**Three-phase brake motor, 2.2 kW, flange mounted**

**Who needs it and why**
- Builders of hoists, conveyors and lifting tables, who bolt the motor to a gearbox.
- Their load must stay put when power fails, and a fitter must be able to free it by hand.

**Performance**
- 2.2 kW continuously at 50 Hz, at 1,400 rpm or more under full load (nominal 1,500).
- Runs on 400 V or 230 V three-phase supplies.
- Brakes by itself on loss of power, with at least 25 Nm. Can be turned down on site to 18 Nm or less.
- Still releases with the mains 10% low.
- Freed by one hand with 80 N or less; brakes again when let go. The handle survives 200 N.
- Brake wear is taken up on site with hand tools.
- Bearings last 20,000 h with 1,000 N across the middle of the output shaft.

**Must fit**
- Gearbox face to IEC 60072 FT165: flange Ø200, spigot Ø130 x 3.5, four M10 screws on Ø165, entered from the gearbox side.
- Gearbox bore Ø28 x 60 with an 8 mm key.
- One M20 supply cable.

**Size and mass**
- At most 520 mm long with the shaft.
- At most 120 mm from the shaft axis to the sides and below, 180 mm above.
- At most 40 kg.

**Surroundings**
- Dusty, wet halls up to 40 °C: IP55, winding within insulation class F.
- A 12 mm test finger, 80 mm long, must not reach moving parts.

**Business**
- 4,000 a year. Works cost at most €300.
- We are a mid-sized drive maker with machining, sheet-metal, winding and assembly shops. Regional suppliers offer every common kind of casting, forging, moulding, extrusion, sintering, heat treatment and coating; standard parts come from catalogues.

## Design

**What the load asks**

- Rated torque is 2,200 W / (2π × 1,430 / 60) = 14.7 Nm. I size the brake for about 30 Nm, twice that, because friction varies.
- With 1,000 N at mid-shaft, 53 mm ahead of the front bearing's middle, and 218 mm between bearings, the front bearing carries 1,000 × 271 / 218 = 1,243 N.

**Decisions**

1. **Motor, then brake, then fan, on one shaft.** A sliding rotor that brakes on its own cone would save the magnet, but the output shaft would shift in the gearbox at every stop and further with wear. I choose a separate disc brake behind the rear shield. The fan sits outermost, so air drawn through the grille passes over the brake and then along the fins. The cowl ends 406 mm behind the flange face; with 60 mm of shaft the motor is 466 mm long.

2. **Terminal box and release lever on top.** The lid reaches 161 mm from the axis. On the side that would break the 120 mm limit.

3. **A die-cast aluminium housing.** An extrusion gives fins, but lugs and a box seat would be added parts. Cast iron is heavier and conducts heat less well. At 4,000 a year the die pays for itself by forming fins, lugs, foot pads and box seat in one shot, which serves the €300. The fins stand parallel in four banks so that four slides can withdraw.

4. **Stator shrunk in, ends turned afterwards.** The core is 0.2 mm larger than its Ø155 bore. Aluminium outgrows steel by about 11 millionths per degree, so the grip lasts to roughly 20 + 0.2 / (155 × 0.000011) = 137 °C. The air gap is only 0.3 mm (bore 98, rotor 97.4). Shrinking distorts the housing, so the Ø158 registers for the shields are turned after it, true to the stator bore.

5. **Winding and cage.** There are 36 slots and 246 turns a phase, of three 0.6 mm wires. At 4.9 A that is 4.9 / 0.85 = 5.8 A/mm². The cage has 28 bars of about 63 mm², skewed by one stator slot. It is A356, which conducts at only 39% of copper, so bars and rings are sized for that. I estimate 1,430 rpm.

6. **Iron shields, 6206 bearings.** An aluminium seat would open by about 0.04 mm on Ø62 when 60 °C warmer; iron follows the bearing. The rear shield is also a braking face. A Ø28 shaft with a shoulder leads to a 30 mm bearing bore. Life is (19,500 / 1,243)³ million turns, about 45,000 h at 1,430 rpm. The rear bearing is located both ways; a wave washer loads the front one and takes up heat growth.

7. **Seven springs, two friction faces.** Each spring presses about 130 N. On linings of Ø72 to Ø114, with friction 0.35, torque is 910 × 0.35 × 2 × 0.0465 = 29.6 Nm. A single face would give half, which misses 25 Nm. Four springs rest on plungers and a threaded ring. Three turns of 1.5 mm ease them to about 15 N each, leaving 450 N and 14.6 Nm. The ring's shoulder then meets its lock screw.

8. **A direct-current magnet fed from one phase winding.** That winding sees 230 V on either supply, so one half-wave rectifier gives 0.45 × 230 = 103.5 V, rated as 102 V, in both cases. The armature moves 0.3 mm.

9. **Hollow screws set the gap.** Three M10 x 1 sleeves space the magnet body from the shield. At a 0.6 mm gap the fitter slackens the bolts and turns each sleeve two flats: 1 mm / 3 = 0.33 mm. This can go on until 2 mm of lining is gone. Ring shims would mean taking the brake off.

10. **A yoke that tilts on its heels.** The heels lie about 9 mm from the pivots and the hand 144 mm away. Springs and return springs together pull about 1,000 N at full stroke, so the hand, which turns the yoke about its heels, needs 1,000 × 8.8 / (144 + 8.8) = 58 N before friction. Two tie bolts have 1.2 mm of play, so the lever doesn't hold the brake off until wear has used that up. At 200 N the lever's M8 root sees 11.9 Nm, about 450 MPa, so lever and tie bolts are quenched and tempered 42CrMo4.

11. **Openings smaller than the finger.** Grille holes are 8 mm. The cowl's slot for the lever is 16 mm wide, so a plate welded under it narrows the way in to 11.5 mm.

**How it is made**

- Housing, terminal box, lid: die cast A380, drafted; housing and box are then drilled and tapped.
- Shields and magnet body: sand cast, with 2 mm of stock where they are turned. Bearing seat and Ø158 register are cut in one chucking.
- Stator and rotor cores: punched, interlocked sheets. Cage: gravity die cast into the rotor core.
- Shaft: turned C45, bearing seats ground.
- Cowl: drawn from 1 mm sheet, pierced afterwards so that the holes stay true.
- Armature, disc carrier, yoke: laser cut plate; the yoke is bent and its heels are rounded.
- Hub, sleeves, plungers, ring, tie bolts, lever: turned from bar.
- Linings, terminal block, knob: hot-pressed bakelite. Fan and bobbin: injection moulded.
- Slot insulation and gaskets: cut on steel-rule dies. Dust band: moulded rubber.
- Springs: coiled from wire. Terminal links: stamped brass. Nameplate and slot guard: laser cut.

**Bought**

Bearings, lip seals, circlips, keys, wave washer, rectifier, gland, grommet, lead bush, cable clips, lacing tape, pins and fasteners.

**Order of assembly**

1. Line, wind, lace and impregnate the stator. Heat the housing to 200 °C and shrink it on; turn its ends when cold.
2. Cast the cage, shrink the rotor on its shaft, balance it and press on the front bearing.
3. Fit the rear bearing and its circlip in the rear shield and press them onto the shaft; add the shaft's circlip and the rear seal. Insert the rotor, add wave washer and flange shield, bolt up and press in the front seal.
4. Fit key, hub, circlip and friction disc.
5. Pot the coil in the magnet body, add ring, plungers, springs, release, armature and sleeves. Bolt it on and set the gap.
6. Fit dust band and fan.
7. Fit and wire the terminal box; close its lid.
8. Fit cowl, lever and knob, test, then add nameplate and output key.

**Check against the brief**

| Target | Verdict |
|---|---|
| 2.2 kW at 1,400 rpm | 1,430 estimated; to be tested |
| 400 V and 230 V | met, by moving links: 400 / √3 = 231 V a winding in star, 230 V in delta |
| 25 Nm of braking | 29.6 new, about 27.8 at a 0.6 gap, if friction is 0.35; to be tested |
| Load stays put when power fails | missed if the gap is never reset: at 0.3 + 1.2 = 1.5 mm the release starts to hold the brake off |
| Down to 18 Nm | 14.6 worked; to be tested |
| Release at 10% low mains | about 1,050 N of pull estimated against 855 N of springs at a 0.6 gap; to be tested |
| Hand force 80 N | 58 N before friction; to be tested |
| Brakes again when let go | the springs push armature and lever back, and nothing latches them; to be tested |
| 200 N on the handle | about half the lever's yield; to be tested |
| Wear taken up on site | met, up to 2 mm of wear, with a hex key and a 12 mm spanner at the sleeves |
| Bearings 20,000 h | about 45,000 h of fatigue life; life of the grease to be tested |
| Gearbox face, shaft, M20 entry | met in nominal size: flange Ø200, spigot Ø130 x 3.5, four M10 on Ø165, shaft Ø28 x 60 with 8 mm key, M20 x 1.5; the j6 fits of spigot and shaft end aren't in the model yet and must be added before release |
| Length 520 | met, 466 |
| 120 to sides and below | met, 105 over the cowl screws |
| 180 above | met, 161 |
| 40 kg | 26 to 36 estimated; to be weighed |
| IP55, class F | to be tested, the winding at full load in 40 °C air |
| Test finger | met: 8 and 11.5 openings; from the cowl's open front the nearest uncovered turning part, the shaft, is more than 100 mm away |
| €300 | not costed; die-cast housing, drawn cowl and catalogue parts serve it, but parts, labour and tooling have yet to be added up |

**Weak spots**

- The magnet's margin over its springs is narrow at a worn gap, so the 0.6 mm limit must be kept.
- To check the gap, the fitter has to remove lever and cowl and roll the dust band aside.
- Wear uses up the tie bolts' play. If the gap is never reset, the release will start to hold the brake off. On a hoist the load would then fall, so this one I don't accept: before release the brake must get a switch, proven on worn linings, that keeps the motor from starting once the gap is past 0.6 mm. The model doesn't have this switch yet. Still to be worked out are its place at the armature, a trip point that surely tells 0.6 mm from 0.3, a sealed way out for its leads, and a starter circuit that reads it only at rest, because the magnet closes the gap while the motor runs.
- The housing's grip on the stator falls as it warms, to about 0.06 mm at 100 °C. Before release I must set the tolerances of bore and core, and work out whether the least grip, at the hottest, holds the motor's peak torque.
- A356 costs some rotor loss against pure aluminium.

design.py (build123d, millimetres) builds the pieces and their assembly, and ends with product, the parts list, where each made piece names the folder of its shop programs. Its other words: bodies: what moves as one, the first standing still; joins: how the copies of a body hold; joints: a tree, each at 0 in the pose drawn; holds_by: the pair that keeps a setting, or hand, or load; stops: copies that meet at the end of a range; followers: pushed along until they touch; springs: their two ends; order: each copy with the way it comes from, and how far; show: about six seconds of the product at work; stands: false if it is held, hung or bolted down; mounted: what a wall, door or bench holds; in_place: wound, tied or threaded where it sits; yearly: how many are made in a year; spec: the ratings, loads, sizes and flows of such a product; harnesses: wires and cables with their ends, holds and runs, cut to length; tolerances: datums, sizes and fits that matter, by piece. Part 1 of 2:

FILE: design.py
"""Three-phase brake motor, frame 100, 2.2 kW, four poles, flange mounted, with hand release."""

from math import acos, cos, pi, radians, sin, sqrt, tan

from build123d import *

# Names that end in _X are stations along the motor's axis, counted from the flange face.

DRAFT, DIE_STOCK, SAND_STOCK, ROTOR_STOCK = 1.5, 0.5, 2, 0.2

# Flange: IEC 60072 FT165
FLANGE_D, FLANGE_T, SPIGOT_D, SPIGOT_H, FIXING_PCD = 200, 10, 130, 3.5, 165
RECESS_D, RECESS_X, FIXING_TAP, FIXING_DRILL = 120, 2, 15, 17.5
NOTCH_W, NOTCH_R, BOLT_SEAT_X = 20, 79, 22

# Housing
HOUSING_X, HOUSING_L, BARREL_R, BAND_R = 38, 194, 81.5, 84
REAR_X = HOUSING_X + HOUSING_L
REGISTER_D, REGISTER_L, REGISTER_FIT, LEAD_IN_D = 158, 6, 0.02, 156  # H7/k7, closed with sealing compound
REGISTER_K7 = (0.003, 0.043)  # ISO 286
FIN_FIRST, FIN_PITCH, FIN_T, FIN_TIPS = 14.5, 10.75, 1.9, (95, 93, 90, 87, 83)
PAD_PITCH, PAD_L, PAD_T, PAD_SLOT = 63, 30, 3.5, 10
LUG_W, LUG_R, LUG_L, LUG_GAP, EAR_L, BOLT_R = 18, 96.5, 11, 1.5, 8, 89.5
SEAT_X, SEAT_W, SEAT_H = 84.5, 82, 97
WINDOW_L, WINDOW_W, SEAT_PITCH, SEAT_TAP, SEAT_DRILL, TOP_TAP, SHORT_TAP = 34, 70, 70, 12, 20, 11, 9
PLATE_X, PLATE_R, PLATE_L, PLATE_W, PLATE_T, PLATE_PITCH, SPARE_X = 140, 96, 84, 42, 0.5, 66, 84

# Shields, bearings ISO 15 6206 and seals DIN 3760
BEARING_BORE, BEARING_D, BEARING_W = 30, 62, 16
SEAL_D, SEAL_W, SEAL_SEAT, SEAL_LEDGE = 45, 7, 7.5, 2
FRONT_BEARING_X, REAR_BEARING_X, RELIEF_D = 15, 233, 54
FRONT_MOUTH_X, REAR_MOUTH_X = FRONT_BEARING_X + BEARING_W + 2, REAR_BEARING_X - 6
WAVES, WAVE_T, WAVE_GAP = 4, 0.6, 2.5  # 180 N of preload
BRAKE_X, REAR_LUG_L, REAR_WALL, BRAKE_TAP = 260, 22, 12, 11.5
BORE_CLIP_D, BORE_CLIP_T = 65, 2  # DIN 472

# Stator and rotor
CORE_X, CORE_L, CORE_D, CORE_BORE, AIR_GAP = 106, 105, 155, 98, 0.3
SLOTS, SLOT_MOUTH, SLOT_FOOT, SLOT_CENTRE, SLOT_R = 36, 2.6, 50, 61.5, 3.35  # teeth at 1.8 T, yoke at 1.6 T
LINER_T, CUFF, WEDGE_CENTRE, WEDGE_TOP = 0.25, 3, 51.85, 54.5
END_TURN_L, END_TURN_IN, END_TURN_R = 28, 51.5, 70
BARRIER_R, BARRIER_W, BARRIER_ARC, LACES, LACE_T = 60, 24, 120, 12, 0.4
BARS, END_RING_L, END_RING_IN, END_RING_R, ROTOR_BORE = 28, 12, 25.5, 48.3, 38
SKEW, PEGS, PEG_R, GATE_PAD = 360 / SLOTS, 8, 44, 9.5
STATOR_FIT, ROTOR_FIT = 0.2, 0.05  # shrink fits; the housing grips its core up to 135 C

# Shaft: IEC 60072 28 x 60, keys DIN 6885 A, circlips DIN 471
SHAFT_D, SHAFT_L, KEY_ANGLE, END_SINK = 28, 60, 25, 12
KEY_PRESS = 0.02  # keyways P9
END_TAP, END_DRILL, SHOULDER_D, TAIL_D, SHAFT_END_X = 22, 28, 36, 24, 393
HUB_X, HUB_L, HUB_BORE, HUB_FIT, HUB_NECK, HUB_KEYWAY = 261.5, 30, 25, 0.02, 38, 15.8
SPLINES, SPLINE_MODULE, SPLINE_L, SPLINE_PLAY = 34, 1.25, 13, 0.15  # involute, 20 degrees
SPLINE_R = SPLINES * SPLINE_MODULE / 2
FAN_X, FAN_HUB_L, FAN_BORE, FAN_FIT, FAN_D, FAN_WALL, BLADES, BLADE_L = 364, 24, 20, 0.02, 170, 2.5, 9, 26
KEYS = {  # middle, shaft diameter, length, width, height, depth in the shaft
    "output": (-SHAFT_L / 2, SHAFT_D, 50, 8, 7, 4),
    "hub": (HUB_X + HUB_L / 2, HUB_BORE, 28, 8, 7, 4),
    "fan": (FAN_X + FAN_HUB_L / 2, FAN_BORE, 18, 6, 6, 3.5),
}
CLIPS = {  # start and diameter of the groove, thickness of the clip
    "bearing": (REAR_BEARING_X + BEARING_W, 28.6, 1.5),
    "hub": (HUB_X + HUB_L, 23.9, 1.2),
    "fan": (FAN_X + FAN_HUB_L, 19, 1.2),
}

# Brake; its gap is set back to 0.3 when it reaches 0.6, until the linings have lost 2 together
BRAKE_D, BRAKE_BOLT_R, BRAKE_GAP, WEAR = 150, 66, 0.3, 2
BRAKE_ANGLES, TIE_ANGLES, POCKET_ANGLES, PLUNGER_ANGLES = (90, 210, 330), (0, 180), (30, 150, 270), (45, 135, 225, 315)
DISC_D, DISC_T, LINING_BORE, LINING_T, ARMATURE_T, ARMATURE_BORE = 114, 6, 72, 3, 7.7, 48
ARMATURE_X = BRAKE_X + DISC_T + 2 * LINING_T
MAGNET_X = ARMATURE_X + ARMATURE_T + BRAKE_GAP
SLEEVE_D, SLEEVE_PITCH, SLEEVE_L, SLEEVE_THREAD_L, SLEEVE_BORE, SLEEVE_AF, SLEEVE_HEAD = 10, 1, 33, 12, 6.2, 12, 8
SLEEVE_SINK, SLEEVE_TAP, SLEEVE_DRILL = WEAR + 2, 17, 19
MAGNET_L, MAGNET_BORE, GROOVE_IN, GROOVE_OUT, GROOVE_DEPTH = 32, 42, 42.5, 59, 25
BOBBIN_L, BOBBIN_WALL, COIL_R, COIL_AMPS = 23, 1.3, 57.5, 0.36
SPRING_R, SPRING_D, SPRING_WIRE, SPRING_HOLE, SPRING_DEPTH = 30, 10, 1.8, 10.5, 21
PLUNGER_D, PLUNGER_L, PILOT_D, PILOT_L = 10.3, 7, 6, 4
RING_D, RING_PITCH, RING_TURNS, RING_L, RING_THREAD_L, RING_NECK = 74, 1.5, 3, 21, 8, 66
RING_SEAL_D, RING_PIN_R, RING_PIN_D, RING_PIN_L = 40, 26.5, 5, 6
SPRING_L, RING_Z = SPRING_DEPTH + BRAKE_GAP, SPRING_DEPTH + PLUNGER_L
COLLAR_D, COLLAR_Z, LOCK_ANGLE, LOCK_D = 92, RING_Z + RING_L, 270, 5
LOCK_Z = RING_Z + RING_THREAD_L + RING_TURNS * RING_PITCH + LOCK_D / 2
BAND_X, BAND_L, BAND_T, BAND_GRIP, BEAD_Z, BEAD_W, BEAD_H = REAR_X + REAR_LUG_L + WEAR, 31, 2.5, 0.6, 3, 2, 1.5

# Brake cable
LEAD_D, LEAD_Z, LEAD_ANGLE, LEAD_HOLE, BUSH_L = 5, 14, 106, 8, 8
P_CLIP_W, P_CLIP_T, P_CLIP_ARM = 8, 0.8, 9
CLIP_PAD_X, CLIP_PAD_R, CLIP_PAD_ANGLE = 244, 88, 108.5

# Hand release
YOKE_W, YOKE_T, YOKE_HALF, YOKE_TOP, YOKE_SLANT, YOKE_BEND = 18, 5, 59.5, 85, 35, 6
HEEL, HEEL_R, PIVOT_D, RELEASE_ANGLE = 10, 2, 6, 9.1  # heels, pivots and guides are greased
TIE_HEAD_D, TIE_HEAD_L, TIE_D, TIE_GUIDE_L, TIE_L, TIE_THREAD_L = 12, 14, 9, 22, 58.5, 12
TIE_FIT, PIVOT_FIT, PIVOT_PLAY = 0.1, 0.02, 0.1
TIE_PLAY, RETURN_D, RETURN_WIRE = 1.2, 8, 0.8
RETURN_L = TIE_PLAY + ARMATURE_T + BRAKE_GAP
LEVER_X = MAGNET_X + MAGNET_L + YOKE_W / 2
LEVER_D, LEVER_L, FLATS_AF, FLATS_L = 10, 47, 9, 10
LEVER_FOOT, LEVER_TIP, NECK_R, NECK_W, LEVER_HOLE, WELD_NUT_H = 13, 18, 3.2, 2, 8.2, 6.5
KNOB_L, KNOB_D, KNOB_FOOT_D = 25, 19, 15

# Cowl
COWL_X, COWL_D, COWL_L, COWL_CONE, COWL_T, COWL_SCREW_X = 229, 200, 177, 20, 1, 246
LEVER_SLOT_X, LEVER_SLOT_L, LEVER_SLOT_W = 328, 58, 16
GRILLE_R, GRILLE_HOLE, GRILLE_PITCH, COWL_HOLE = 66, 8, 11, 5.8
GUARD_L, GUARD_W, GUARD_T, GUARD_SLOT_L, GUARD_SLOT_W = 82, 64, 1.5, 38, 11.5
COWL_SEAT_R, GUARD_R = COWL_D / 2 - COWL_T - 0.05, sqrt((COWL_D / 2 - COWL_T) ** 2 - (GUARD_W / 2) ** 2) - GUARD_T
AXIS_H = COWL_D / 2 + 5

# Terminal box; its heights count from its foot
BOX_X, BOX_L, BOX_W, BOX_H, BOX_R, BOX_WALL, PLINTH = 102.5, 129, 95, 45, 14, 3, 2
RIM_L, RIM_W, RIM_T, EAR_R, EAR_T, LID_PITCH = 133, 99, 3, 6.5, 8, (123, 89)
LID_H, LID_T, LID_WALL, LID_CORNER, LID_SLOPE, LID_BEAD = 16, 4, 2.5, 12.5, 33, 1.8
GASKET_T, GASKET_GAP, GASKET_R, CAVITY_R = 2, 1.5, 23, 15  # pads at the screws stop the squeeze at 25%
BOX_Z, FLOOR = AXIS_H + SEAT_H + GASKET_GAP, PLINTH + BOX_WALL
LID_Z = BOX_Z + BOX_H + GASKET_GAP
GLAND_X, BLANK_X, GLAND_Z, GLAND_PAD_W, GLAND_FACE = 110, 68, 25, 29, 48.5
GLAND_PLANE = Plane((GLAND_X - BOX_X, -GLAND_FACE, GLAND_Z), x_dir=(1, 0, 0), z_dir=(0, -1, -tan(radians(DRAFT))))
BLOCK_X = 75  # the block stands clear of the way in from the gland
BLOCK_L, BLOCK_W, BLOCK_H, BLOCK_WEB, STUD_PITCH, LINK_W, LINK_T = 56, 36, 14, 5, 20, 10, 1
BOSS_H, BOSS_TAP, RECTIFIER_X, RECTIFIER_PITCH, EARTH_AT = 9, 8, 133, 52, (134, -33)
RECTIFIER_Y, RECTIFIER_H, BOX_CLIP_AT, TERMINAL_T = 10, 16, (156, -29), 0.8
GROMMET_Y, GROMMET_Z = BOX_CLIP_AT[1] + P_CLIP_ARM, FLOOR + BOSS_H + P_CLIP_T - LEAD_D / 2
BLOCK_Z = BOX_Z + FLOOR + BOSS_H
BLOCK_SCREWS = [(BLOCK_X + side * STUD_PITCH / 2, 0) for side in (-1, 1)]
RECTIFIER_SCREWS = [(RECTIFIER_X, RECTIFIER_Y + side * RECTIFIER_PITCH / 2) for side in (-1, 1)]
BOX_BOSSES = [(x - BOX_X, y) for x, y in (*BLOCK_SCREWS, *RECTIFIER_SCREWS, EARTH_AT, BOX_CLIP_AT)]

UP, DOWN = (Align.CENTER, Align.CENTER, Align.MIN), (Align.CENTER, Align.CENTER, Align.MAX)
QUARTERS = (0, 90, 180, 270)


def outline(*corners):
    """A closed outline through corners (u, v) or (u, v, radius)."""
    with BuildSketch() as sketch:
        with BuildLine():
            Polyline(*[corner[:2] for corner in corners], close=True)
        make_face()
        for u, v, radius in (corner for corner in corners if len(corner) == 3):
            fillet(sketch.vertices().sort_by_distance((u, v))[0], radius)
    return sketch.sketch


def turned(*corners, mode=Mode.ADD):
    """Revolves an outline of (r, z) about z."""
    revolve(Plane.XZ * outline(*corners), Axis.Z, mode=mode)


def ring(outer, bore, start, end, mode=Mode.ADD):
    turned((bore / 2, start), (outer / 2, start), (outer / 2, end), (bore / 2, end), mode=mode)


def tapped(d, pitch, depth, drilled):
    """Blind tapped holes at the current locations."""
    Cylinder(d / 2, depth, align=DOWN, mode=Mode.SUBTRACT)
    Cylinder((d - pitch) / 2, drilled, align=DOWN, mode=Mode.SUBTRACT)


def radial(angle, r, z, aside=0):
    """A plane that faces away from the axis; its x runs along the axis."""
    return Plane(Vector(r, aside, z).rotate(Axis.Z, angle), x_dir=(0, 0, 1), z_dir=Vector(1, 0, 0).rotate(Axis.Z, angle))


def post(plane, length, width, depth, corner=0):
    """A drafted boss whose top lies on the plane."""
    spread = 2 * depth * tan(radians(DRAFT))
    with BuildPart() as part:
        with BuildSketch(plane.offset(-depth)) as foot:
            Rectangle(length + spread, width + spread)
            if corner:
                fillet(foot.vertices(), corner)
        extrude(amount=depth, taper=DRAFT)
    return part.part


def fin(offset, tip, start, end):
    root = sqrt((BARREL_R - 2) ** 2 - offset**2)
    with BuildPart() as part:
        add(post(radial(0, tip + 1, HOUSING_L / 2, offset), HOUSING_L, FIN_T, tip - root + 2))
        with BuildSketch(Plane.XZ):
            with BuildLine():
                Polyline((tip, start + 22), (tip, end - 15), (tip - 3, end - 1), (root, end), (root, start))
                Bezier((root, start), (tip, start + 2), (tip, start + 22))
            make_face()
        extrude(amount=BARREL_R, both=True, mode=Mode.INTERSECT)
    return part.part


def fin_bank():
    """What one slide of the die forms: parallel fins, slotted foot pads and two lugs with nut pockets."""
    outer, top = FIN_FIRST + (len(FIN_TIPS) - 1) * FIN_PITCH, FIN_TIPS[-1] + 0.5
    pads, half = ((HOUSING_L - PAD_PITCH) / 2, (HOUSING_L + PAD_PITCH) / 2), PAD_SLOT / 2
    with BuildPart() as side:
        add([fin(FIN_FIRST + k * FIN_PITCH, tip, 8, HOUSING_L - 6) for k, tip in enumerate(FIN_TIPS)])
        add([post(radial(0, top, z, outer + 0.6), PAD_L, PAD_T, 30) for z in pads])
        add([post(radial(0, top - 1.5, z + rib, outer - FIN_PITCH / 2), 2, FIN_PITCH - 1, 25) for z in pads for rib in (-8, 8)])
        with BuildSketch(Plane.XZ.offset(-outer)):
            add([outline((68, z - half + 0.4, 4.4), (85, z - half), (85, z + half), (68, z + half - 0.4, 4.4)) for z in pads])
        extrude(amount=PAD_T, both=True, mode=Mode.SUBTRACT)
    solids = [*side.solids(), *side.part.mirror(Plane.XZ).solids(), fin(0, FIN_TIPS[1], 28, HOUSING_L - 28)]
    for end, way in ((0, 1), (HOUSING_L, -1)):
        with BuildPart() as lug:
            add(post(radial(0, LUG_R, end + way * (LUG_L - 1) / 2), LUG_L + 1, LUG_W, 16))
            add([post(radial(0, LUG_R - 1.5, end + way * (LUG_L + EAR_L / 2), ear), EAR_L + 1, 3, 14) for ear in (-7, 7)])
        solids.append(lug.part)
    return solids


def seat_pocket():
    """The hollow under the terminal box; it leaves four screw bosses and one for the top bolt."""
    top = -radial(90, SEAT_H, SEAT_X - HOUSING_X)
    with BuildPart() as part:
        with BuildSketch(top):
            Rectangle(SEAT_W - 6, SEAT_W - 6)
            with GridLocations(SEAT_PITCH + 13, SEAT_PITCH + 13, 2, 2):
                RectangleRounded(20, 20, 3.5, mode=Mode.SUBTRACT)
            with Locations((-SEAT_W / 2, 0)):
                RectangleRounded(21, 8.5, 3, mode=Mode.SUBTRACT)
        extrude(amount=28, taper=DRAFT)
        Cylinder(BARREL_R - 0.5, HOUSING_L, align=UP, mode=Mode.SUBTRACT)
        with BuildSketch(top):
            RectangleRounded(WINDOW_L, WINDOW_W, 5)
        extrude(amount=34, taper=DRAFT)
    return part.part


def housing_core():
    """The cast bore: two cones that meet at the stator's shoulder, stepped for the rear register."""
    front, back, mouth, r = -DIE_STOCK, HOUSING_L + DIE_STOCK, REGISTER_D / 2 - DIE_STOCK, CORE_D / 2
    with BuildPart() as part:
        turned((0, front), (mouth, front), (r - 1.3, CORE_X - HOUSING_X),
               (r - 0.15, HOUSING_L - REGISTER_L - 1), (mouth - 0.2, HOUSING_L - REGISTER_L), (mouth, back), (0, back))
    return part.part


def housing_casting():
    front, back = -DIE_STOCK, HOUSING_L + DIE_STOCK
    with BuildPart() as part:
        turned((0, front), (BAND_R, front), (BAND_R, 5), (BARREL_R, 20), (BARREL_R, HOUSING_L - 20), (BAND_R, HOUSING_L - 5), (BAND_R, back), (0, back))
        add(post(radial(90, SEAT_H, SEAT_X - HOUSING_X), SEAT_W, SEAT_W, 28, 6))
        add([post(radial(180, PLATE_R, x - HOUSING_X), length, 8, 16, 1.5)
             for x, length in ((SPARE_X, 15), (PLATE_X - PLATE_PITCH / 2, 6), (PLATE_X + PLATE_PITCH / 2, 6))])
        add([Rot(0, 0, angle) * solid for solid in fin_bank() for angle in QUARTERS])
        add([housing_core(), seat_pocket(), *[Pos(0, 0, z) * make_tube(2 * FLANGE_D, 0, 5) for z in (front - 5, back)]], mode=Mode.SUBTRACT)
    return part.part


def make_housing():
    shoulder = CORE_X - HOUSING_X
    with BuildPart() as part:  # the machined envelope, laid over the casting
        Cylinder(FLANGE_D, HOUSING_L, align=UP)
        for end, way in ((0, 1), (HOUSING_L, -1)):
            ring(REGISTER_D, 0, end, end + way * (REGISTER_L + 1), Mode.SUBTRACT)
        turned((0, shoulder), (CORE_D / 2, shoulder), (CORE_D / 2, shoulder + CORE_L), (LEAD_IN_D / 2, shoulder + CORE_L + 4),
               (LEAD_IN_D / 2, HOUSING_L), (0, HOUSING_L), mode=Mode.SUBTRACT)
        with PolarLocations(BOLT_R, 3, 180, 270):
            Cylinder(3.3, LUG_L + 1, align=UP, mode=Mode.SUBTRACT)
        with Locations((0, 0, HOUSING_L)), PolarLocations(BOLT_R, 4):
            Cylinder(3.3, LUG_L + 1, align=DOWN, mode=Mode.SUBTRACT)
        with Locations(Pos(0, BOLT_R) * Rot(180, 0, 0)):  # blind M6 in place of a nut
            tapped(6, 1, TOP_TAP, TOP_TAP + 2)
        with Locations(radial(90, SEAT_H, SEAT_X - HOUSING_X)), GridLocations(SEAT_PITCH, SEAT_PITCH, 2, 2):
            tapped(4, 0.7, SEAT_TAP, SEAT_DRILL)
        with Locations(radial(180, PLATE_R, PLATE_X - HOUSING_X)), GridLocations(PLATE_PITCH, 0, 2, 1):
            tapped(3, 0.5, SHORT_TAP, SHORT_TAP + 2)
        with Locations(radial(180, PLATE_R, SPARE_X - HOUSING_X)):  # outer earth point
            tapped(4, 0.7, SHORT_TAP, SHORT_TAP + 2)
        add(housing_casting(), mode=Mode.INTERSECT)
    return part.part


def shield_lugs(plane, length, reach):
    with BuildSketch(plane) as lugs:
        with PolarLocations((reach + NOTCH_R) / 2, 4):
            RectangleRounded(reach - NOTCH_R, LUG_W + 1, 2)
    extrude(lugs.sketch, length, taper=DRAFT)


def seal_seat(d, face, way):
    """(r, z) from the lead-in at the face, along way, to the ledge that the seal is pressed onto."""
    floor = face + way * SEAL_SEAT
    return [(d / 2 + 0.3, face), (d / 2, face + way), (d / 2, floor), (d / 2 - SEAL_LEDGE, floor)]


def bearing_seat(mouth, floor):
    """(r, z) from the lead-in at the mouth to the back of the seal's ledge."""
    way, r = 1 if floor > mouth else -1, BEARING_D / 2
    return [(r + 1, mouth - way), (r, mouth + 1.5 * way), (r, floor), (RELIEF_D / 2, floor), (RELIEF_D / 2, floor + way), (SEAL_D / 2 - SEAL_LEDGE, floor + way)]


def flange_casting():
    s, top, floor = SAND_STOCK, HOUSING_X + REGISTER_L + SAND_STOCK, FRONT_BEARING_X - WAVE_GAP + SAND_STOCK
    rim, eye, seat = FLANGE_D / 2 + s, SEAL_D / 2 - SEAL_LEDGE - s, BEARING_D / 2 - s
    with BuildPart() as boss:  # it keeps a fixing hole whole and blind
        turned((0, FLANGE_T - 1), (9.5, FLANGE_T - 1), (9, FIXING_TAP + 1, 4), (3, FIXING_DRILL + 4.5), (0, FIXING_DRILL + 4.5))
    with BuildPart() as part:
        turned((eye, RECESS_X - s), (RECESS_D / 2 - s - 0.5, RECESS_X - s, 1), (RECESS_D / 2 - s, -SPIGOT_H - s), (SPIGOT_D / 2 + s, -SPIGOT_H - s),
               (SPIGOT_D / 2 + s + 0.5, -s, 1), (rim, -s), (rim + 0.3, FLANGE_T / 2), (rim, FLANGE_T), (BAND_R + 0.8, FLANGE_T, 3),
               (BAND_R, HOUSING_X + s), (REGISTER_D / 2 + s + 0.3, HOUSING_X + s, 1), (REGISTER_D / 2 + s, top), (74.5, top), (73, FLANGE_T, 4),
               (39, FLANGE_T, 4), (38, FRONT_MOUTH_X, 2), (seat, FRONT_MOUTH_X), (seat - 1, floor, 3), (eye, floor), (eye - 0.4, FLANGE_T / 2))
        shield_lugs(Plane.XY.offset(FLANGE_T), HOUSING_X + s - LUG_GAP - FLANGE_T, LUG_R + 1)
        with PolarLocations(FIXING_PCD / 2, 4, 45):
            add(boss.part)
    return part.part


def make_flange_shield():  # the flange face is masked and stays bare
    floor, end, spigot = FRONT_BEARING_X - WAVE_GAP, HOUSING_X + REGISTER_L, (REGISTER_D + REGISTER_FIT) / 2
    with BuildPart() as part:
        add(flange_casting())
        turned((RECESS_D / 2, RECESS_X), (RECESS_D / 2, -SPIGOT_H), (SPIGOT_D / 2 - 0.5, -SPIGOT_H), (SPIGOT_D / 2, 0.5 - SPIGOT_H),
               (SPIGOT_D / 2, 0), (FLANGE_D / 2, 0), (FLANGE_D / 2, HOUSING_X - LUG_GAP), (BAND_R + 1, HOUSING_X - LUG_GAP), (BAND_R + 1, HOUSING_X),
               (spigot, HOUSING_X), (spigot, end - 1), (spigot - 1, end), (BEARING_D / 2 + 1, end),
               *bearing_seat(FRONT_MOUTH_X, floor), *reversed(seal_seat(SEAL_D, RECESS_X, 1)), mode=Mode.INTERSECT)
        with BuildSketch():
            with PolarLocations(NOTCH_R + NOTCH_W, 4):
                SlotOverall(2 * NOTCH_W, NOTCH_W)
        extrude(amount=BOLT_SEAT_X, mode=Mode.SUBTRACT)
        with PolarLocations(BOLT_R, 4):
            Hole(3.3)
        with Locations(Rot(180, 0, 0)), PolarLocations(FIXING_PCD / 2, 4, 45):
            tapped(10, 1.5, FIXING_TAP, FIXING_DRILL)
    return part.part


def clip_pad():
    """The middle of the drafted pad on the rear shield that the cable clip is screwed to."""
    return radial(CLIP_PAD_ANGLE, CLIP_PAD_R, CLIP_PAD_X - REAR_X).location * Rot(0, -DRAFT, 0)


def rear_casting():
    s, face, end, parting = SAND_STOCK, BRAKE_X - REAR_X, -REGISTER_L - SAND_STOCK, REAR_LUG_L + SAND_STOCK
    eye, seat, web = SEAL_D / 2 - SEAL_LEDGE - s, BEARING_D / 2 - s, face - REAR_WALL
    mouth, floor = REAR_MOUTH_X - REAR_X, REAR_BEARING_X + BEARING_W - REAR_X - s
    with BuildPart() as part:
        turned((eye, face + s), (BRAKE_D / 2 + s, face + s), (BRAKE_D / 2 + s + 0.3, parting, 1), (BAND_R + 0.7, parting), (BAND_R, -s),
               (REGISTER_D / 2 + s + 0.3, -s, 1), (REGISTER_D / 2 + s, end), (75, end), (74, web, 3), (40, web, 4), (39, mouth, 2), (seat, mouth),
               (seat - 1, floor, 3), (eye, floor), (eye - 0.4, parting))
        shield_lugs(-Plane.XY.offset(parting), parting + s - LUG_GAP, COWL_SEAT_R + s)
        with BuildSketch(Plane.XY.offset(parting)):
            with PolarLocations(CLIP_PAD_R - 5 + (REAR_X + parting - CLIP_PAD_X) * tan(radians(DRAFT)), 1, CLIP_PAD_ANGLE):
                RectangleRounded(10, 13, 2)
        extrude(amount=-20, taper=DRAFT)
        with Locations((0, 0, web)), PolarLocations(BRAKE_BOLT_R + 3, 3, 90):  # they keep the brake's bolt holes blind
            Cone(8, 9, 5, align=DOWN)
    return part.part


def make_rear_shield():
    face, start, spigot = BRAKE_X - REAR_X, REAR_BEARING_X - REAR_X, (REGISTER_D + REGISTER_FIT) / 2
    floor, reach = start + BEARING_W, COWL_SEAT_R
    with BuildPart() as part:
        add(rear_casting())
        turned((BRAKE_D / 2, face), (BRAKE_D / 2, REAR_LUG_L), (reach, REAR_LUG_L), (reach, LUG_GAP), (BAND_R + 1, LUG_GAP), (BAND_R + 1, 0),
               (spigot, 0), (spigot, 1 - REGISTER_L), (spigot - 1, -REGISTER_L),
               *bearing_seat(REAR_MOUTH_X - REAR_X, floor), *reversed(seal_seat(SEAL_D, face, -1)), mode=Mode.INTERSECT)
        ring(BORE_CLIP_D, 0, start - BORE_CLIP_T - 0.15, start, Mode.SUBTRACT)
        with PolarLocations(BOLT_R, 4):
            Hole(3.3)
        with Locations((0, 0, face)), PolarLocations(BRAKE_BOLT_R, 3, 90):
            tapped(6, 1, BRAKE_TAP, BRAKE_TAP + 1.5)
        with Locations(*[radial(a, reach, COWL_SCREW_X - REAR_X) for a in QUARTERS]):
            Cylinder(2.5, reach - BOLT_R, align=DOWN, mode=Mode.SUBTRACT)  # M5, tapped through into the bolt hole
        with Locations(clip_pad()):
            tapped(4, 0.7, BOSS_TAP, BOSS_TAP + 1.5)
    return part.part


def stator_slot(inset, foot, centre=SLOT_CENTRE):
    """The room between parallel-sided teeth: square at foot, round about centre."""
    lean = radians(180 / SLOTS)
    r = SLOT_R - inset - (SLOT_CENTRE - centre) * sin(lean)
    x, y = centre - r * sin(lean), r * cos(lean)
    half = y - (x - foot) * tan(lean)
    with BuildSketch() as slot:
        with BuildLine():
            Polyline((x, y), (foot, half), (foot, -half), (x, -y))
            ThreePointArc((x, -y), (centre + r if centre > foot else centre - r, 0), (x, y))
        make_face()
    return slot.sketch


def make_stator_core(stock=0):
    slot = stator_slot(0, SLOT_FOOT)
    with BuildPart() as part:
        with BuildSketch():
            Circle((CORE_D + STATOR_FIT) / 2 + stock)
            Circle(CORE_BORE / 2 - stock, mode=Mode.SUBTRACT)
            with PolarLocations(0, SLOTS):
                add(slot, mode=Mode.SUBTRACT)
            with PolarLocations(CORE_BORE / 2, SLOTS):
                Rectangle(4, SLOT_MOUTH, mode=Mode.SUBTRACT)
        extrude(amount=CORE_L)
    return part.part


def make_slot_liner():
    with BuildPart() as part:
        with BuildSketch():
            add(stator_slot(0, SLOT_FOOT))
            add(stator_slot(LINER_T, SLOT_FOOT - 1), mode=Mode.SUBTRACT)
        extrude(amount=CORE_L + 2 * CUFF)
    return part.part


def make_slot_wedge():  # a channel whose legs lap those of the liner
    with BuildPart() as part:
        with BuildSketch():
            add(stator_slot(LINER_T, WEDGE_TOP, WEDGE_CENTRE))
            add(stator_slot(2 * LINER_T, WEDGE_TOP + 1, WEDGE_CENTRE), mode=Mode.SUBTRACT)
        extrude(amount=CORE_L + 2 * CUFF)
    return part.part


def make_phase_barrier():  # it parts a coil group from the other phases' end turns; z counts from the core's end
    with BuildPart() as part:
        with BuildSketch(Plane.XZ):
            with Locations((BARRIER_R, END_TURN_L)):
                Rectangle(LINER_T, BARRIER_W, align=(Align.MIN, Align.MAX))
        revolve(axis=Axis.Z, revolution_arc=BARRIER_ARC)
    return part.part


def end_turn_section(over=0):
    near, far, inner, outer = CUFF - over, END_TURN_L + over, END_TURN_IN - over, END_TURN_R + over
    return Plane.XZ * outline((inner, near), (outer, near, 3 + over), (outer, far, 5 + over), (inner + 1, far, 5 + over))


CORE_ENDS = (Rot(180, 0, 0), Pos(0, 0, CORE_L))
BARRIERS = [end * Rot(0, 0, angle) for end in CORE_ENDS for angle in range(0, 360, BARRIER_ARC)]


def make_winding():  # three phases as one piece
    side = stator_slot(LINER_T, WEDGE_TOP) + stator_slot(2 * LINER_T, WEDGE_TOP, WEDGE_CENTRE)
    with BuildPart() as end_turns:
        revolve(end_turn_section(), Axis.Z)
        ring(2 * (BARRIER_R + LINER_T), 2 * BARRIER_R, END_TURN_L - BARRIER_W, END_TURN_L, Mode.SUBTRACT)
    with BuildPart() as part:
        with BuildSketch(Plane.XY.offset(-CUFF)):
            with PolarLocations(0, SLOTS):
                add(side)
        extrude(amount=CORE_L + 2 * CUFF)
        add([end * end_turns.part for end in CORE_ENDS])
    return part.part


def rotor_bars():
    """Skewed by one stator slot."""
    section = outline((31.5, -1.35, 1.2), (48.1, -2.65, 2.2), (48.1, 2.65, 2.2), (31.5, 1.35, 1.2)).face()
    bar = Solid.extrude_linear_with_rotation(section, (0, 0, 0), (0, 0, CORE_L), SKEW)
    return [Rot(0, 0, 360 * k / BARS) * bar for k in range(BARS)]


def end_rings():
    """With pegs, which stir the air and take the balancing washers."""
    with BuildPart() as part:
        turned((END_RING_IN, 0), (END_RING_R, 0), (END_RING_R - 0.3, END_RING_L, 1), (END_RING_IN + 0.6, END_RING_L, 1))
        with Locations((0, 0, END_RING_L)), PolarLocations(PEG_R, PEGS, 180 / PEGS):
            Cone(2.2, 1.9, 6, align=UP)
    return [end * part.part for end in CORE_ENDS]


def make_rotor_core(stock=0):  # closed slots
    bars = rotor_bars()
    with BuildPart() as part:
        ring(CORE_BORE - 2 * AIR_GAP + 2 * stock, ROTOR_BORE - 2 * stock, 0, CORE_L)
        add(bars, mode=Mode.SUBTRACT)
    return part.part


def make_rotor_cage():  # 2.5 ohms a phase when warm: 1430 rpm at 2.2 kW
    bars, rings = rotor_bars(), end_rings()
    with BuildPart() as part:
        add([*bars, *rings])
        with Locations((END_RING_R, 0)):  # where the gate is cut off
            Box(2, GATE_PAD, GATE_PAD, align=(Align.MAX, Align.CENTER, Align.MAX))
    return part.part


SHAFT_STEPS = [  # diameter, and the station at which it ends; the bearing seats are k5
    (SHAFT_D, 0), (BEARING_BORE + 0.01, FRONT_BEARING_X + BEARING_W), (SHOULDER_D, CORE_X - 2), (ROTOR_BORE + ROTOR_FIT, CORE_X + CORE_L + 2),
    (SHOULDER_D, REAR_BEARING_X), (BEARING_BORE + 0.01, HUB_X), (HUB_BORE + HUB_FIT, HUB_X + HUB_L + 5), (TAIL_D, FAN_X), (FAN_BORE + FAN_FIT, SHAFT_END_X)]
EDGE_BREAK = (0.4, 0.4)  # depth and length
SHAFT_EDGES = {-SHAFT_L: (1, 1), 0: (0.9, 2.2), HUB_X: (1.3, 2.5), FAN_X: (1, 2.5), SHAFT_END_X: (1, 1)}  # seal lips ride up the long ones


def shaft_profile():
    """(r, z) along the shaft; each step is chamfered."""
    points, steps = [], [(SHAFT_D - 2, -SHAFT_L), *SHAFT_STEPS, (FAN_BORE - 2, None)]
    for (before, z), (after, _) in zip(steps, steps[1:]):
        depth, length = SHAFT_EDGES.get(z, EDGE_BREAK)
        small, large, way = min(before, after) / 2, max(before, after) / 2, 1 if after > before else -1
        corner = [(large - depth, z), (large, z + way * length)]
        points += ([(small, z)] * (-SHAFT_L < z < SHAFT_END_X) + corner)[::way]
    return points


def make_shaft():
    with BuildPart() as part:
        turned((0, -SHAFT_L), *shaft_profile(), (0, SHAFT_END_X))
        for z, d, thick in CLIPS.values():
            ring(ROTOR_BORE, d, z, z + thick + 0.1, Mode.SUBTRACT)
        for z, d, length, width, height, depth in KEYS.values():
            with BuildSketch(radial(90, d / 2 - depth, z)):
                SlotOverall(length, width - KEY_PRESS)
            extrude(amount=height, mode=Mode.SUBTRACT)
        with Locations(Pos(0, 0, -SHAFT_L) * Rot(180, 0, 0)):  # DIN 332 M10
            tapped(10, 1.5, END_TAP, END_DRILL)
            Cone(0, END_SINK / 2, END_SINK / 2, align=DOWN, mode=Mode.SUBTRACT)
    return part.part


def spline_flanks(foot, tip, play):
    """Foot, middle and tip of each involute flank, in order round the axis."""
    def point_at(r, tooth, side):
        angle = radians(20)
        roll = acos(min(SPLINE_R * cos(angle) / r, 1))
        half = pi / SPLINES / 2 + play / SPLINE_R / 2 + tan(angle) - angle - tan(roll) + roll
        turn = 2 * pi * tooth / SPLINES + side * half
        return r * cos(turn), r * sin(turn)

    return [[point_at(r, tooth, side) for r in (tip, SPLINE_R, foot)[::side]] for tooth in range(SPLINES) for side in (-1, 1)]


def spline(flanks):
    with BuildSketch() as sketch:
        with BuildLine():
            for flank, following in zip(flanks, [*flanks[1:], flanks[0]]):
                ThreePointArc(*flank)
                Line(flank[-1], following[0])
        make_face()
    return sketch.sketch


HUB_R = SPLINE_R + SPLINE_MODULE
HUB_FLANKS = spline_flanks(SPLINE_R - 1.25 * SPLINE_MODULE, HUB_R + 0.1, 0)
DISC_FLANKS = spline_flanks(SPLINE_R - 0.8 * SPLINE_MODULE, HUB_R + 0.3, SPLINE_PLAY)
HUB_PROFILE = [(HUB_NECK / 2 - 1, HUB_L), (HUB_NECK / 2, HUB_L - 1), (HUB_NECK / 2, SPLINE_L + 1), (HUB_R, SPLINE_L - 2.5), (HUB_R, 0)]


def make_hub():  # its teeth end in a cone that leads the disc on
    teeth = spline(HUB_FLANKS)
    with BuildPart() as part:
        turned((HUB_BORE / 2, 0), (HUB_BORE / 2, HUB_L), *HUB_PROFILE)
        with BuildSketch():
            add(teeth)
            Rectangle(HUB_KEYWAY, KEYS["hub"][3], align=(Align.MIN, Align.CENTER), mode=Mode.SUBTRACT)  # DIN 6885
        extrude(amount=HUB_L, mode=Mode.INTERSECT)
    return part.part


def make_friction_disc():  # the splined carrier of both linings
    bore = spline(DISC_FLANKS)
    with BuildPart() as part:
        with BuildSketch():
            Circle(DISC_D / 2)
            add(bore, mode=Mode.SUBTRACT)
        extrude(amount=DISC_T)
    return part.part


def make_lining():
    with BuildPart() as part:
        turned((LINING_BORE / 2, 0), (DISC_D / 2, 0), (DISC_D / 2 - 0.1, LINING_T), (LINING_BORE / 2 + 0.1, LINING_T))
    return part.part


def make_armature():
    with BuildPart() as part:
        ring(BRAKE_D - 2, ARMATURE_BORE, 0, ARMATURE_T)
        with BuildSketch():
            with PolarLocations(BRAKE_BOLT_R + 10, 3, 90):
                SlotCenterToCenter(20, SLEEVE_D + 0.3)
        extrude(amount=ARMATURE_T, mode=Mode.SUBTRACT)
        with PolarLocations(BRAKE_BOLT_R, 2):
            Hole(RETURN_D / 2 + 0.5)
    return part.part


MAGNET_BACK = [(COLLAR_D / 2 - 1, COLLAR_Z), (COLLAR_D / 2, COLLAR_Z - 1), (COLLAR_D / 2, MAGNET_L), (BRAKE_D / 2 - 1, MAGNET_L), (BRAKE_D / 2, MAGNET_L - 1)]
COLLAR_MOUTH = [(RING_D / 2 + 0.5, COLLAR_Z), (RING_D / 2 + 0.5, LOCK_Z - 3.5)]


def make_magnet_body():
    with BuildPart() as part:
        turned((BRAKE_D / 2, 0), *reversed(MAGNET_BACK), *COLLAR_MOUTH, (RING_D / 2, COLLAR_MOUTH[1][1]),
               (RING_D / 2, RING_Z), (MAGNET_BORE / 2, RING_Z), (MAGNET_BORE / 2, 0))
        ring(2 * GROOVE_OUT, 2 * GROOVE_IN, 0, GROOVE_DEPTH, Mode.SUBTRACT)
        ring(BRAKE_D, BRAKE_D - 2 * BEAD_H, BEAD_Z, BEAD_Z + BEAD_W, Mode.SUBTRACT)
        with PolarLocations(SPRING_R, len(PLUNGER_ANGLES), PLUNGER_ANGLES[0]):
            Hole(SPRING_HOLE / 2)
        with PolarLocations(BRAKE_BOLT_R, len(POCKET_ANGLES), POCKET_ANGLES[0]):
            Cylinder(SPRING_HOLE / 2, SPRING_DEPTH, align=UP, mode=Mode.SUBTRACT)
        with PolarLocations(BRAKE_BOLT_R, len(BRAKE_ANGLES), BRAKE_ANGLES[0]):
            Hole(3.3)
            for d, depth in ((SLEEVE_D + 0.2, SLEEVE_SINK), (SLEEVE_D, SLEEVE_TAP), (SLEEVE_D - SLEEVE_PITCH, SLEEVE_DRILL)):
                Cylinder(d / 2, depth, align=UP, mode=Mode.SUBTRACT)
        with Locations((0, 0, MAGNET_L)), PolarLocations(BRAKE_BOLT_R, 2):
            CounterBoreHole(2.75, TIE_D / 2, TIE_GUIDE_L)
        with Locations(radial(LEAD_ANGLE, GROOVE_OUT - 1, LEAD_Z)):
            Cylinder(LEAD_HOLE / 2, 20, align=UP, mode=Mode.SUBTRACT)
        with Locations(radial(LOCK_ANGLE, RING_NECK / 2, LOCK_Z)):
            Cylinder(LOCK_D / 2, 20, align=UP, mode=Mode.SUBTRACT)
    return part.part


def coil_room(reach):
    """Corners of the room between the bobbin's tapered cheeks."""
    core, front = GROOVE_IN + 0.2 + BOBBIN_WALL, GROOVE_DEPTH - BOBBIN_L
    cheek = BOBBIN_WALL - (reach - core) * tan(radians(1))
    return [(reach, front + cheek), (core, front + BOBBIN_WALL), (core, GROOVE_DEPTH - BOBBIN_WALL), (reach, GROOVE_DEPTH - cheek)]


def make_bobbin():
    front, rim = GROOVE_DEPTH - BOBBIN_L, COIL_R
    with BuildPart() as part:
        turned((GROOVE_IN + 0.1, front), (rim, front), *coil_room(rim), (rim, GROOVE_DEPTH), (GROOVE_IN + 0.3, GROOVE_DEPTH))
    return part.part


def make_brake_coil():
    with BuildPart() as part:
        turned(*coil_room(COIL_R))
    return part.part


def make_potting():
    front = GROOVE_DEPTH - BOBBIN_L
    with BuildPart() as part:
        turned((GROOVE_IN, 0.5), (GROOVE_OUT, 0.5), (GROOVE_OUT, GROOVE_DEPTH), (COIL_R, GROOVE_DEPTH), (COIL_R, front), (GROOVE_IN, front))
        with Locations(radial(LEAD_ANGLE, BRAKE_D / 2 - BUSH_L, LEAD_Z)):  # it fills the lead hole up to the bush, and sets round the cable's sheath
            Cylinder(LEAD_HOLE / 2, BRAKE_D / 2 - BUSH_L - COIL_R - 0.5, align=DOWN)
            Cylinder(LEAD_D / 2, BRAKE_D / 2 - BUSH_L - COIL_R + 1, align=DOWN, mode=Mode.SUBTRACT)
    return part.part


RING_PROFILE = [(RING_NECK / 2 - 1, RING_L), (RING_NECK / 2, RING_L - 1), (RING_NECK / 2, RING_THREAD_L), (RING_D / 2 - 1, RING_THREAD_L), (RING_D / 2, RING_THREAD_L - 1)]


def make_adjustment_ring():  # turned with a pin spanner: 30 Nm right in, 15 Nm where its shoulder meets the lock screw
    with BuildPart() as part:
        turned(*RING_PROFILE, (RING_D / 2, 1), (RING_D / 2 - 1, 0), (RING_SEAL_D / 2 - SEAL_LEDGE, 0), *reversed(seal_seat(RING_SEAL_D, RING_L, -1)))
        with Locations((0, 0, RING_L)), PolarLocations(RING_PIN_R, 4):
            Hole(RING_PIN_D / 2, RING_PIN_L)
    return part.part


PLUNGER_PROFILE = [(PILOT_D / 2 - 0.5, -PILOT_L), (PILOT_D / 2, 0.5 - PILOT_L), (PILOT_D / 2, 0), (PLUNGER_D / 2, 0)]


def make_plunger():  # it keeps a spring's end off the turning ring
    with BuildPart() as part:
        turned((0, -PILOT_L), *PLUNGER_PROFILE, (PLUNGER_D / 2, PLUNGER_L), (0, PLUNGER_L))
    return part.part


def make_tube(outer, bore, length):
    with BuildPart() as part:
        ring(outer, bore, 0, length)
    return part.part


SLEEVE_PROFILE = [(SLEEVE_D / 2 - 0.7, SLEEVE_L), (SLEEVE_D / 2, SLEEVE_L - 0.7), (SLEEVE_D / 2, SLEEVE_HEAD)]


def make_sleeve():  # a hollow screw, M10 x 1: with its bolt slackened, two flats into the magnet body close the gap by 0.3
    with BuildPart() as part:
        hexagon(SLEEVE_AF, 0, SLEEVE_HEAD)
        turned((0, SLEEVE_L), *SLEEVE_PROFILE, (0, SLEEVE_HEAD))
        Hole(SLEEVE_BORE / 2)
    return part.part


def make_dust_band():  # stretched over shield and magnet body, its bead in the body's groove
    bore, bead = BRAKE_D - 2 * BAND_GRIP, MAGNET_X + BEAD_Z - BAND_X
    with BuildPart() as part:
        ring(bore + 2 * BAND_T, bore, 0, BAND_L)
        ring(BRAKE_D, BRAKE_D - 2 * BEAD_H, bead + 0.2, bead + BEAD_W - 0.2)
    return part.part


def make_tie_bolt():  # the origin lies on the pivot
    head, guide, r = TIE_HEAD_L / 2, -TIE_HEAD_L / 2 - TIE_GUIDE_L, (TIE_D - TIE_FIT) / 2
    with BuildPart() as part:
        turned((0, -TIE_L), (2, -TIE_L), (2.5, 0.5 - TIE_L), (2.5, guide), (r, guide), (r, -head), (TIE_HEAD_D / 2, -head), (TIE_HEAD_D / 2, head), (0, head))
        with Locations(Plane.YZ):
            Hole((PIVOT_D - PIVOT_FIT) / 2)
    return part.part


def make_yoke():  # the origin lies between the pivots
    def arch(inset, foot):
        half, top, radius = YOKE_HALF - inset, YOKE_TOP - inset, YOKE_BEND + YOKE_T - inset
        slant = YOKE_SLANT - inset * (1 - tan(radians(22.5)))
        right = [(half, foot), (half, top - slant, radius), (half - slant, top, radius)]
        return outline(*right, *[(-c[0], *c[1:]) for c in reversed(right)])

    with BuildPart() as part:
        with BuildSketch():
            add(arch(0, -HEEL - HEEL_R))
            add(arch(YOKE_T, -YOKE_W), mode=Mode.SUBTRACT)
        extrude(amount=YOKE_W / 2, both=True)
        fillet(part.edges().filter_by(Axis.X).group_by(Axis.Y)[0], HEEL_R)
        with Locations(Plane.YZ):
            Hole((PIVOT_D + PIVOT_PLAY) / 2)
        with Locations(Plane.XZ):
            Hole(LEVER_HOLE / 2)
    return part.part


def make_lever():  # M8 at both ends
    r, top = LEVER_D / 2, LEVER_L + LEVER_TIP
    with BuildPart() as part:
        turned((0, -LEVER_FOOT), (3.2, -LEVER_FOOT), (4, 0.8 - LEVER_FOOT), (4, 0), (r, 0), (r, LEVER_L),
               (NECK_R, LEVER_L), (NECK_R, LEVER_L + NECK_W), (4, LEVER_L + NECK_W), (4, top - 0.8), (3.2, top), (0, top))
        with Locations((0, 0, LEVER_L)), PolarLocations(FLATS_AF / 2 + 1, 2):
            Box(2, LEVER_D, FLATS_L, align=DOWN, mode=Mode.SUBTRACT)
    return part.part


def make_knob():
    with BuildPart() as part:
        turned((4, 0), (KNOB_FOOT_D / 2, 0), (KNOB_D / 2, KNOB_L - 3), (KNOB_D / 2 - 0.3, KNOB_L - 0.5, 2.5), (0, KNOB_L), (0, LEVER_TIP + 3), (4, LEVER_TIP + 3))
    return part.part


def make_fan(reamed=True):
    bore, key_top = FAN_BORE / 2, FAN_BORE / 2 + 2.8
    with BuildPart() as part:
        with BuildSketch():
            with PolarLocations((FAN_D / 2 + bore) / 2, BLADES):
                Rectangle(FAN_D / 2 - bore - 2, FAN_WALL - 0.5)
        extrude(amount=BLADE_L, taper=0.6)
        turned((0, 0), (FAN_D / 2 - 3, 0), (FAN_D / 2 - 4, BLADE_L - 2), (FAN_D / 2 - 6, BLADE_L), (50, BLADE_L), (20, 12), (0, 12), mode=Mode.INTERSECT)
        Cone(FAN_D / 2, FAN_D / 2 - 0.1, FAN_WALL, align=UP)
        with BuildSketch():
            Circle(bore + 3.2)
            Rectangle(key_top + 3, 12, align=(Align.MIN, Align.CENTER))
        extrude(amount=FAN_HUB_L, taper=0.6)
        with BuildSketch(Plane.XY, -Plane.XY.offset(FAN_HUB_L)):  # drafted from both ends
            Circle(bore - 0.2)
            Rectangle(key_top + 0.11, KEYS["fan"][3] + 0.22, align=(Align.MIN, Align.CENTER))  # DIN 6885
        extrude(amount=FAN_HUB_L / 2, taper=0.55, mode=Mode.SUBTRACT)
        if reamed:
            Hole(bore)
    return part.part


def grille():
    return [(p.position.X, p.position.Y) for p in GridLocations(GRILLE_PITCH, GRILLE_PITCH, 12, 12).local_locations if p.position.length < GRILLE_R]


def cowl_form(inset, start=0):
    r, end, cone = COWL_D / 2 - inset, COWL_L - inset, COWL_CONE - inset * (1 - tan(radians(22.5)))
    with BuildPart() as part:
        turned((0, start), (r, start), (r, end - cone, 12 - inset), (r - cone, end, 12 - inset), (0, end))
    return part.part


def make_cowl():
    with BuildPart() as part:
        add(cowl_form(0))
        add(cowl_form(COWL_T), mode=Mode.SUBTRACT)
        with BuildSketch(radial(90, COWL_D / 2 + 1, LEVER_SLOT_X - COWL_X)):
            SlotOverall(LEVER_SLOT_L, LEVER_SLOT_W)
        extrude(amount=-5, mode=Mode.SUBTRACT)
        with Locations(*[radial(a, COWL_D / 2, COWL_SCREW_X - COWL_X) for a in QUARTERS]):
            Hole(COWL_HOLE / 2, 5)
        with Locations([(x, y, COWL_L) for x, y in grille()]):
            Box(GRILLE_HOLE, GRILLE_HOLE, 4 * COWL_T, mode=Mode.SUBTRACT)
    return part.part


def make_slot_guard():  # welded under the cowl's slot, it keeps a 12 mm finger from the fan
    with BuildPart() as part:
        with BuildSketch():
            RectangleRounded(GUARD_L, GUARD_W, 3)
            SlotOverall(GUARD_SLOT_L, GUARD_SLOT_W, mode=Mode.SUBTRACT)
        extrude(amount=GUARD_T)
    return part.part


def rim_outline():
    """The lid's flange, with an ear at each corner."""
    x, y = (pitch / 2 + EAR_R for pitch in LID_PITCH)
    ear = [(RIM_L / 2, y - 18, 2), (x, y - 15, 2), (x, y, EAR_R), (x - 15, y, 2), (x - 18, RIM_W / 2, 2)]
    half = ear + [(-u, v, radius) for u, v, radius in reversed(ear)]
    return outline(*half, *[(-u, -v, radius) for u, v, radius in half])


def box_casting():
    top, seat = -Plane.XY.offset(BOX_H), (SEAT_X - BOX_X, 0)
    with BuildPart() as part:
        with BuildSketch(top):
            RectangleRounded(BOX_L, BOX_W, BOX_R)
        extrude(amount=BOX_H - PLINTH, taper=DRAFT)
        with BuildSketch(top):
            RectangleRounded(RIM_L, RIM_W, EAR_R)
        extrude(amount=RIM_T, taper=DRAFT)
        with BuildSketch(top):
            with GridLocations(LID_PITCH[0] - 3, LID_PITCH[1] - 3, 2, 2):
                RectangleRounded(2 * EAR_R + 3, 2 * EAR_R + 3, EAR_R)
        extrude(amount=EAR_T, taper=DRAFT)
        with BuildSketch(-Plane.XY.offset(PLINTH)):
            with Locations(seat):
                RectangleRounded(SEAT_W, SEAT_W, 6)
        extrude(amount=PLINTH, taper=2 * DRAFT)
        with Locations(seat), GridLocations(SEAT_PITCH, SEAT_PITCH, 2, 2):  # bare pads, which also earth the housing
            Cone(3.3, 3.4, GASKET_GAP, align=DOWN)
        with BuildSketch(GLAND_PLANE):
            r, rise = GLAND_PAD_W / 2, BOX_H - GLAND_Z - 1
            for x in (0, BLANK_X - GLAND_X):
                add(outline((x - r, -r, r - 0.1), (x + r, -r, r - 0.1), (x + r + 1, rise), (x - r - 1, rise)))
        extrude(amount=-4)
        with BuildSketch(top):
            RectangleRounded(BOX_L - 2 * BOX_WALL, BOX_W - 2 * BOX_WALL, CAVITY_R)
        extrude(amount=BOX_H - FLOOR, taper=DRAFT, mode=Mode.SUBTRACT)
        fillet(part.edges().filter_by_position(Axis.Z, FLOOR - 0.1, FLOOR + 0.1), 1)
        with Locations(*[(x, y, FLOOR) for x, y in BOX_BOSSES]):
            Cone(5, 4.5, BOSS_H, align=UP)
        with BuildSketch(-Plane.XY.offset(FLOOR)):  # windows for the stator leads
            with Locations(seat), GridLocations(0, WINDOW_W - 13, 1, 2):
                RectangleRounded(WINDOW_L + 20, 16, 4)
        extrude(amount=FLOOR, taper=2 * DRAFT, mode=Mode.SUBTRACT)
    return part.part

def make_terminal_box():
    with BuildPart() as part:
        add(box_casting())
        with Locations((0, 0, BOX_H)), GridLocations(*LID_PITCH, 2, 2):
            Hole(2, EAR_T + 2)
        with Locations((SEAT_X - BOX_X, 0)), GridLocations(SEAT_PITCH, SEAT_PITCH, 2, 2):
            Hole(2.25, FLOOR)
        with Locations(*[(x, y, FLOOR + BOSS_H) for x, y in BOX_BOSSES]):
            tapped(4, 0.7, BOSS_TAP, BOSS_TAP + 1.5)
        with Locations(GLAND_PLANE):
            Hole(10, 8)  # EN 60423 M20 x 1.5
        with Locations(Plane.YZ.offset(BOX_L / 2)), Locations((GROMMET_Y, GROMMET_Z)):
            Hole(LEAD_HOLE / 2, 6)
    return part.part


def make_lid():
    with BuildPart() as bead:  # round the outer side of a screw's head
        revolve(Plane.XZ * outline((4.4, 0), (EAR_R - 0.3, 0), (EAR_R - 0.4, LID_BEAD, 0.6), (4.6, LID_BEAD, 0.6)), Axis.Z, 180)
    with BuildPart() as part:
        extrude(rim_outline(), LID_T, taper=DRAFT)
        for z, top, inset, mode in ((LID_T, LID_H, 0, Mode.ADD), (0, LID_H - LID_WALL, 1, Mode.SUBTRACT)):
            with BuildPart(mode=mode) as roof:
                with BuildSketch(Plane.XY.offset(z)) as foot:
                    Rectangle(BOX_L - 2 * inset, BOX_W - 2 * inset)
                    chamfer(foot.vertices(), LID_CORNER)
                extrude(amount=top - z, taper=LID_SLOPE)
                fillet(roof.edges().filter_by(lambda edge: edge.center().Z > z + 1), 2.5)
                if inset:  # the hollow's mouth is that of the box, so that the whole gasket is pressed
                    with BuildSketch():
                        RectangleRounded(BOX_L - 2 * BOX_WALL, BOX_W - 2 * BOX_WALL, CAVITY_R)
                    extrude(amount=top, taper=2 * DRAFT, mode=Mode.INTERSECT)
        for angle, (u, v) in zip(QUARTERS, ((1, 1), (-1, 1), (-1, -1), (1, -1))):
            add(Pos(u * LID_PITCH[0] / 2, v * LID_PITCH[1] / 2, LID_T) * Rot(0, 0, angle - 45) * bead.part)
        with BuildSketch():  # bare pads, which also earth the lid and locate the gasket
            with GridLocations(*LID_PITCH, 2, 2):
                Rectangle(15, 15)
            add(rim_outline(), mode=Mode.INTERSECT)
            RectangleRounded(RIM_L + 1, RIM_W + 1, GASKET_R + 0.5, mode=Mode.SUBTRACT)
        extrude(amount=GASKET_GAP, dir=(0, 0, -1))
        with Locations((0, 0, LID_T)), GridLocations(*LID_PITCH, 2, 2):
            Cone(2.5, 2.25, LID_T + GASKET_GAP, align=DOWN, mode=Mode.SUBTRACT)
    return part.part


def make_lid_gasket():  # 50 Shore A, stuck to the lid
    with BuildPart() as part:
        with BuildSketch():
            RectangleRounded(RIM_L, RIM_W, GASKET_R)
            RectangleRounded(BOX_L - 2 * BOX_WALL, BOX_W - 2 * BOX_WALL, CAVITY_R, mode=Mode.SUBTRACT)
        extrude(amount=GASKET_T)
    return part.part


def make_box_gasket():  # 50 Shore A
    with BuildPart() as part:
        with BuildSketch():
            RectangleRounded(SEAT_W + 1, SEAT_W + 1, 6)
            RectangleRounded(SEAT_W - 5, SEAT_W - 5, 3.5, mode=Mode.SUBTRACT)
        extrude(amount=GASKET_T)
    return part.part
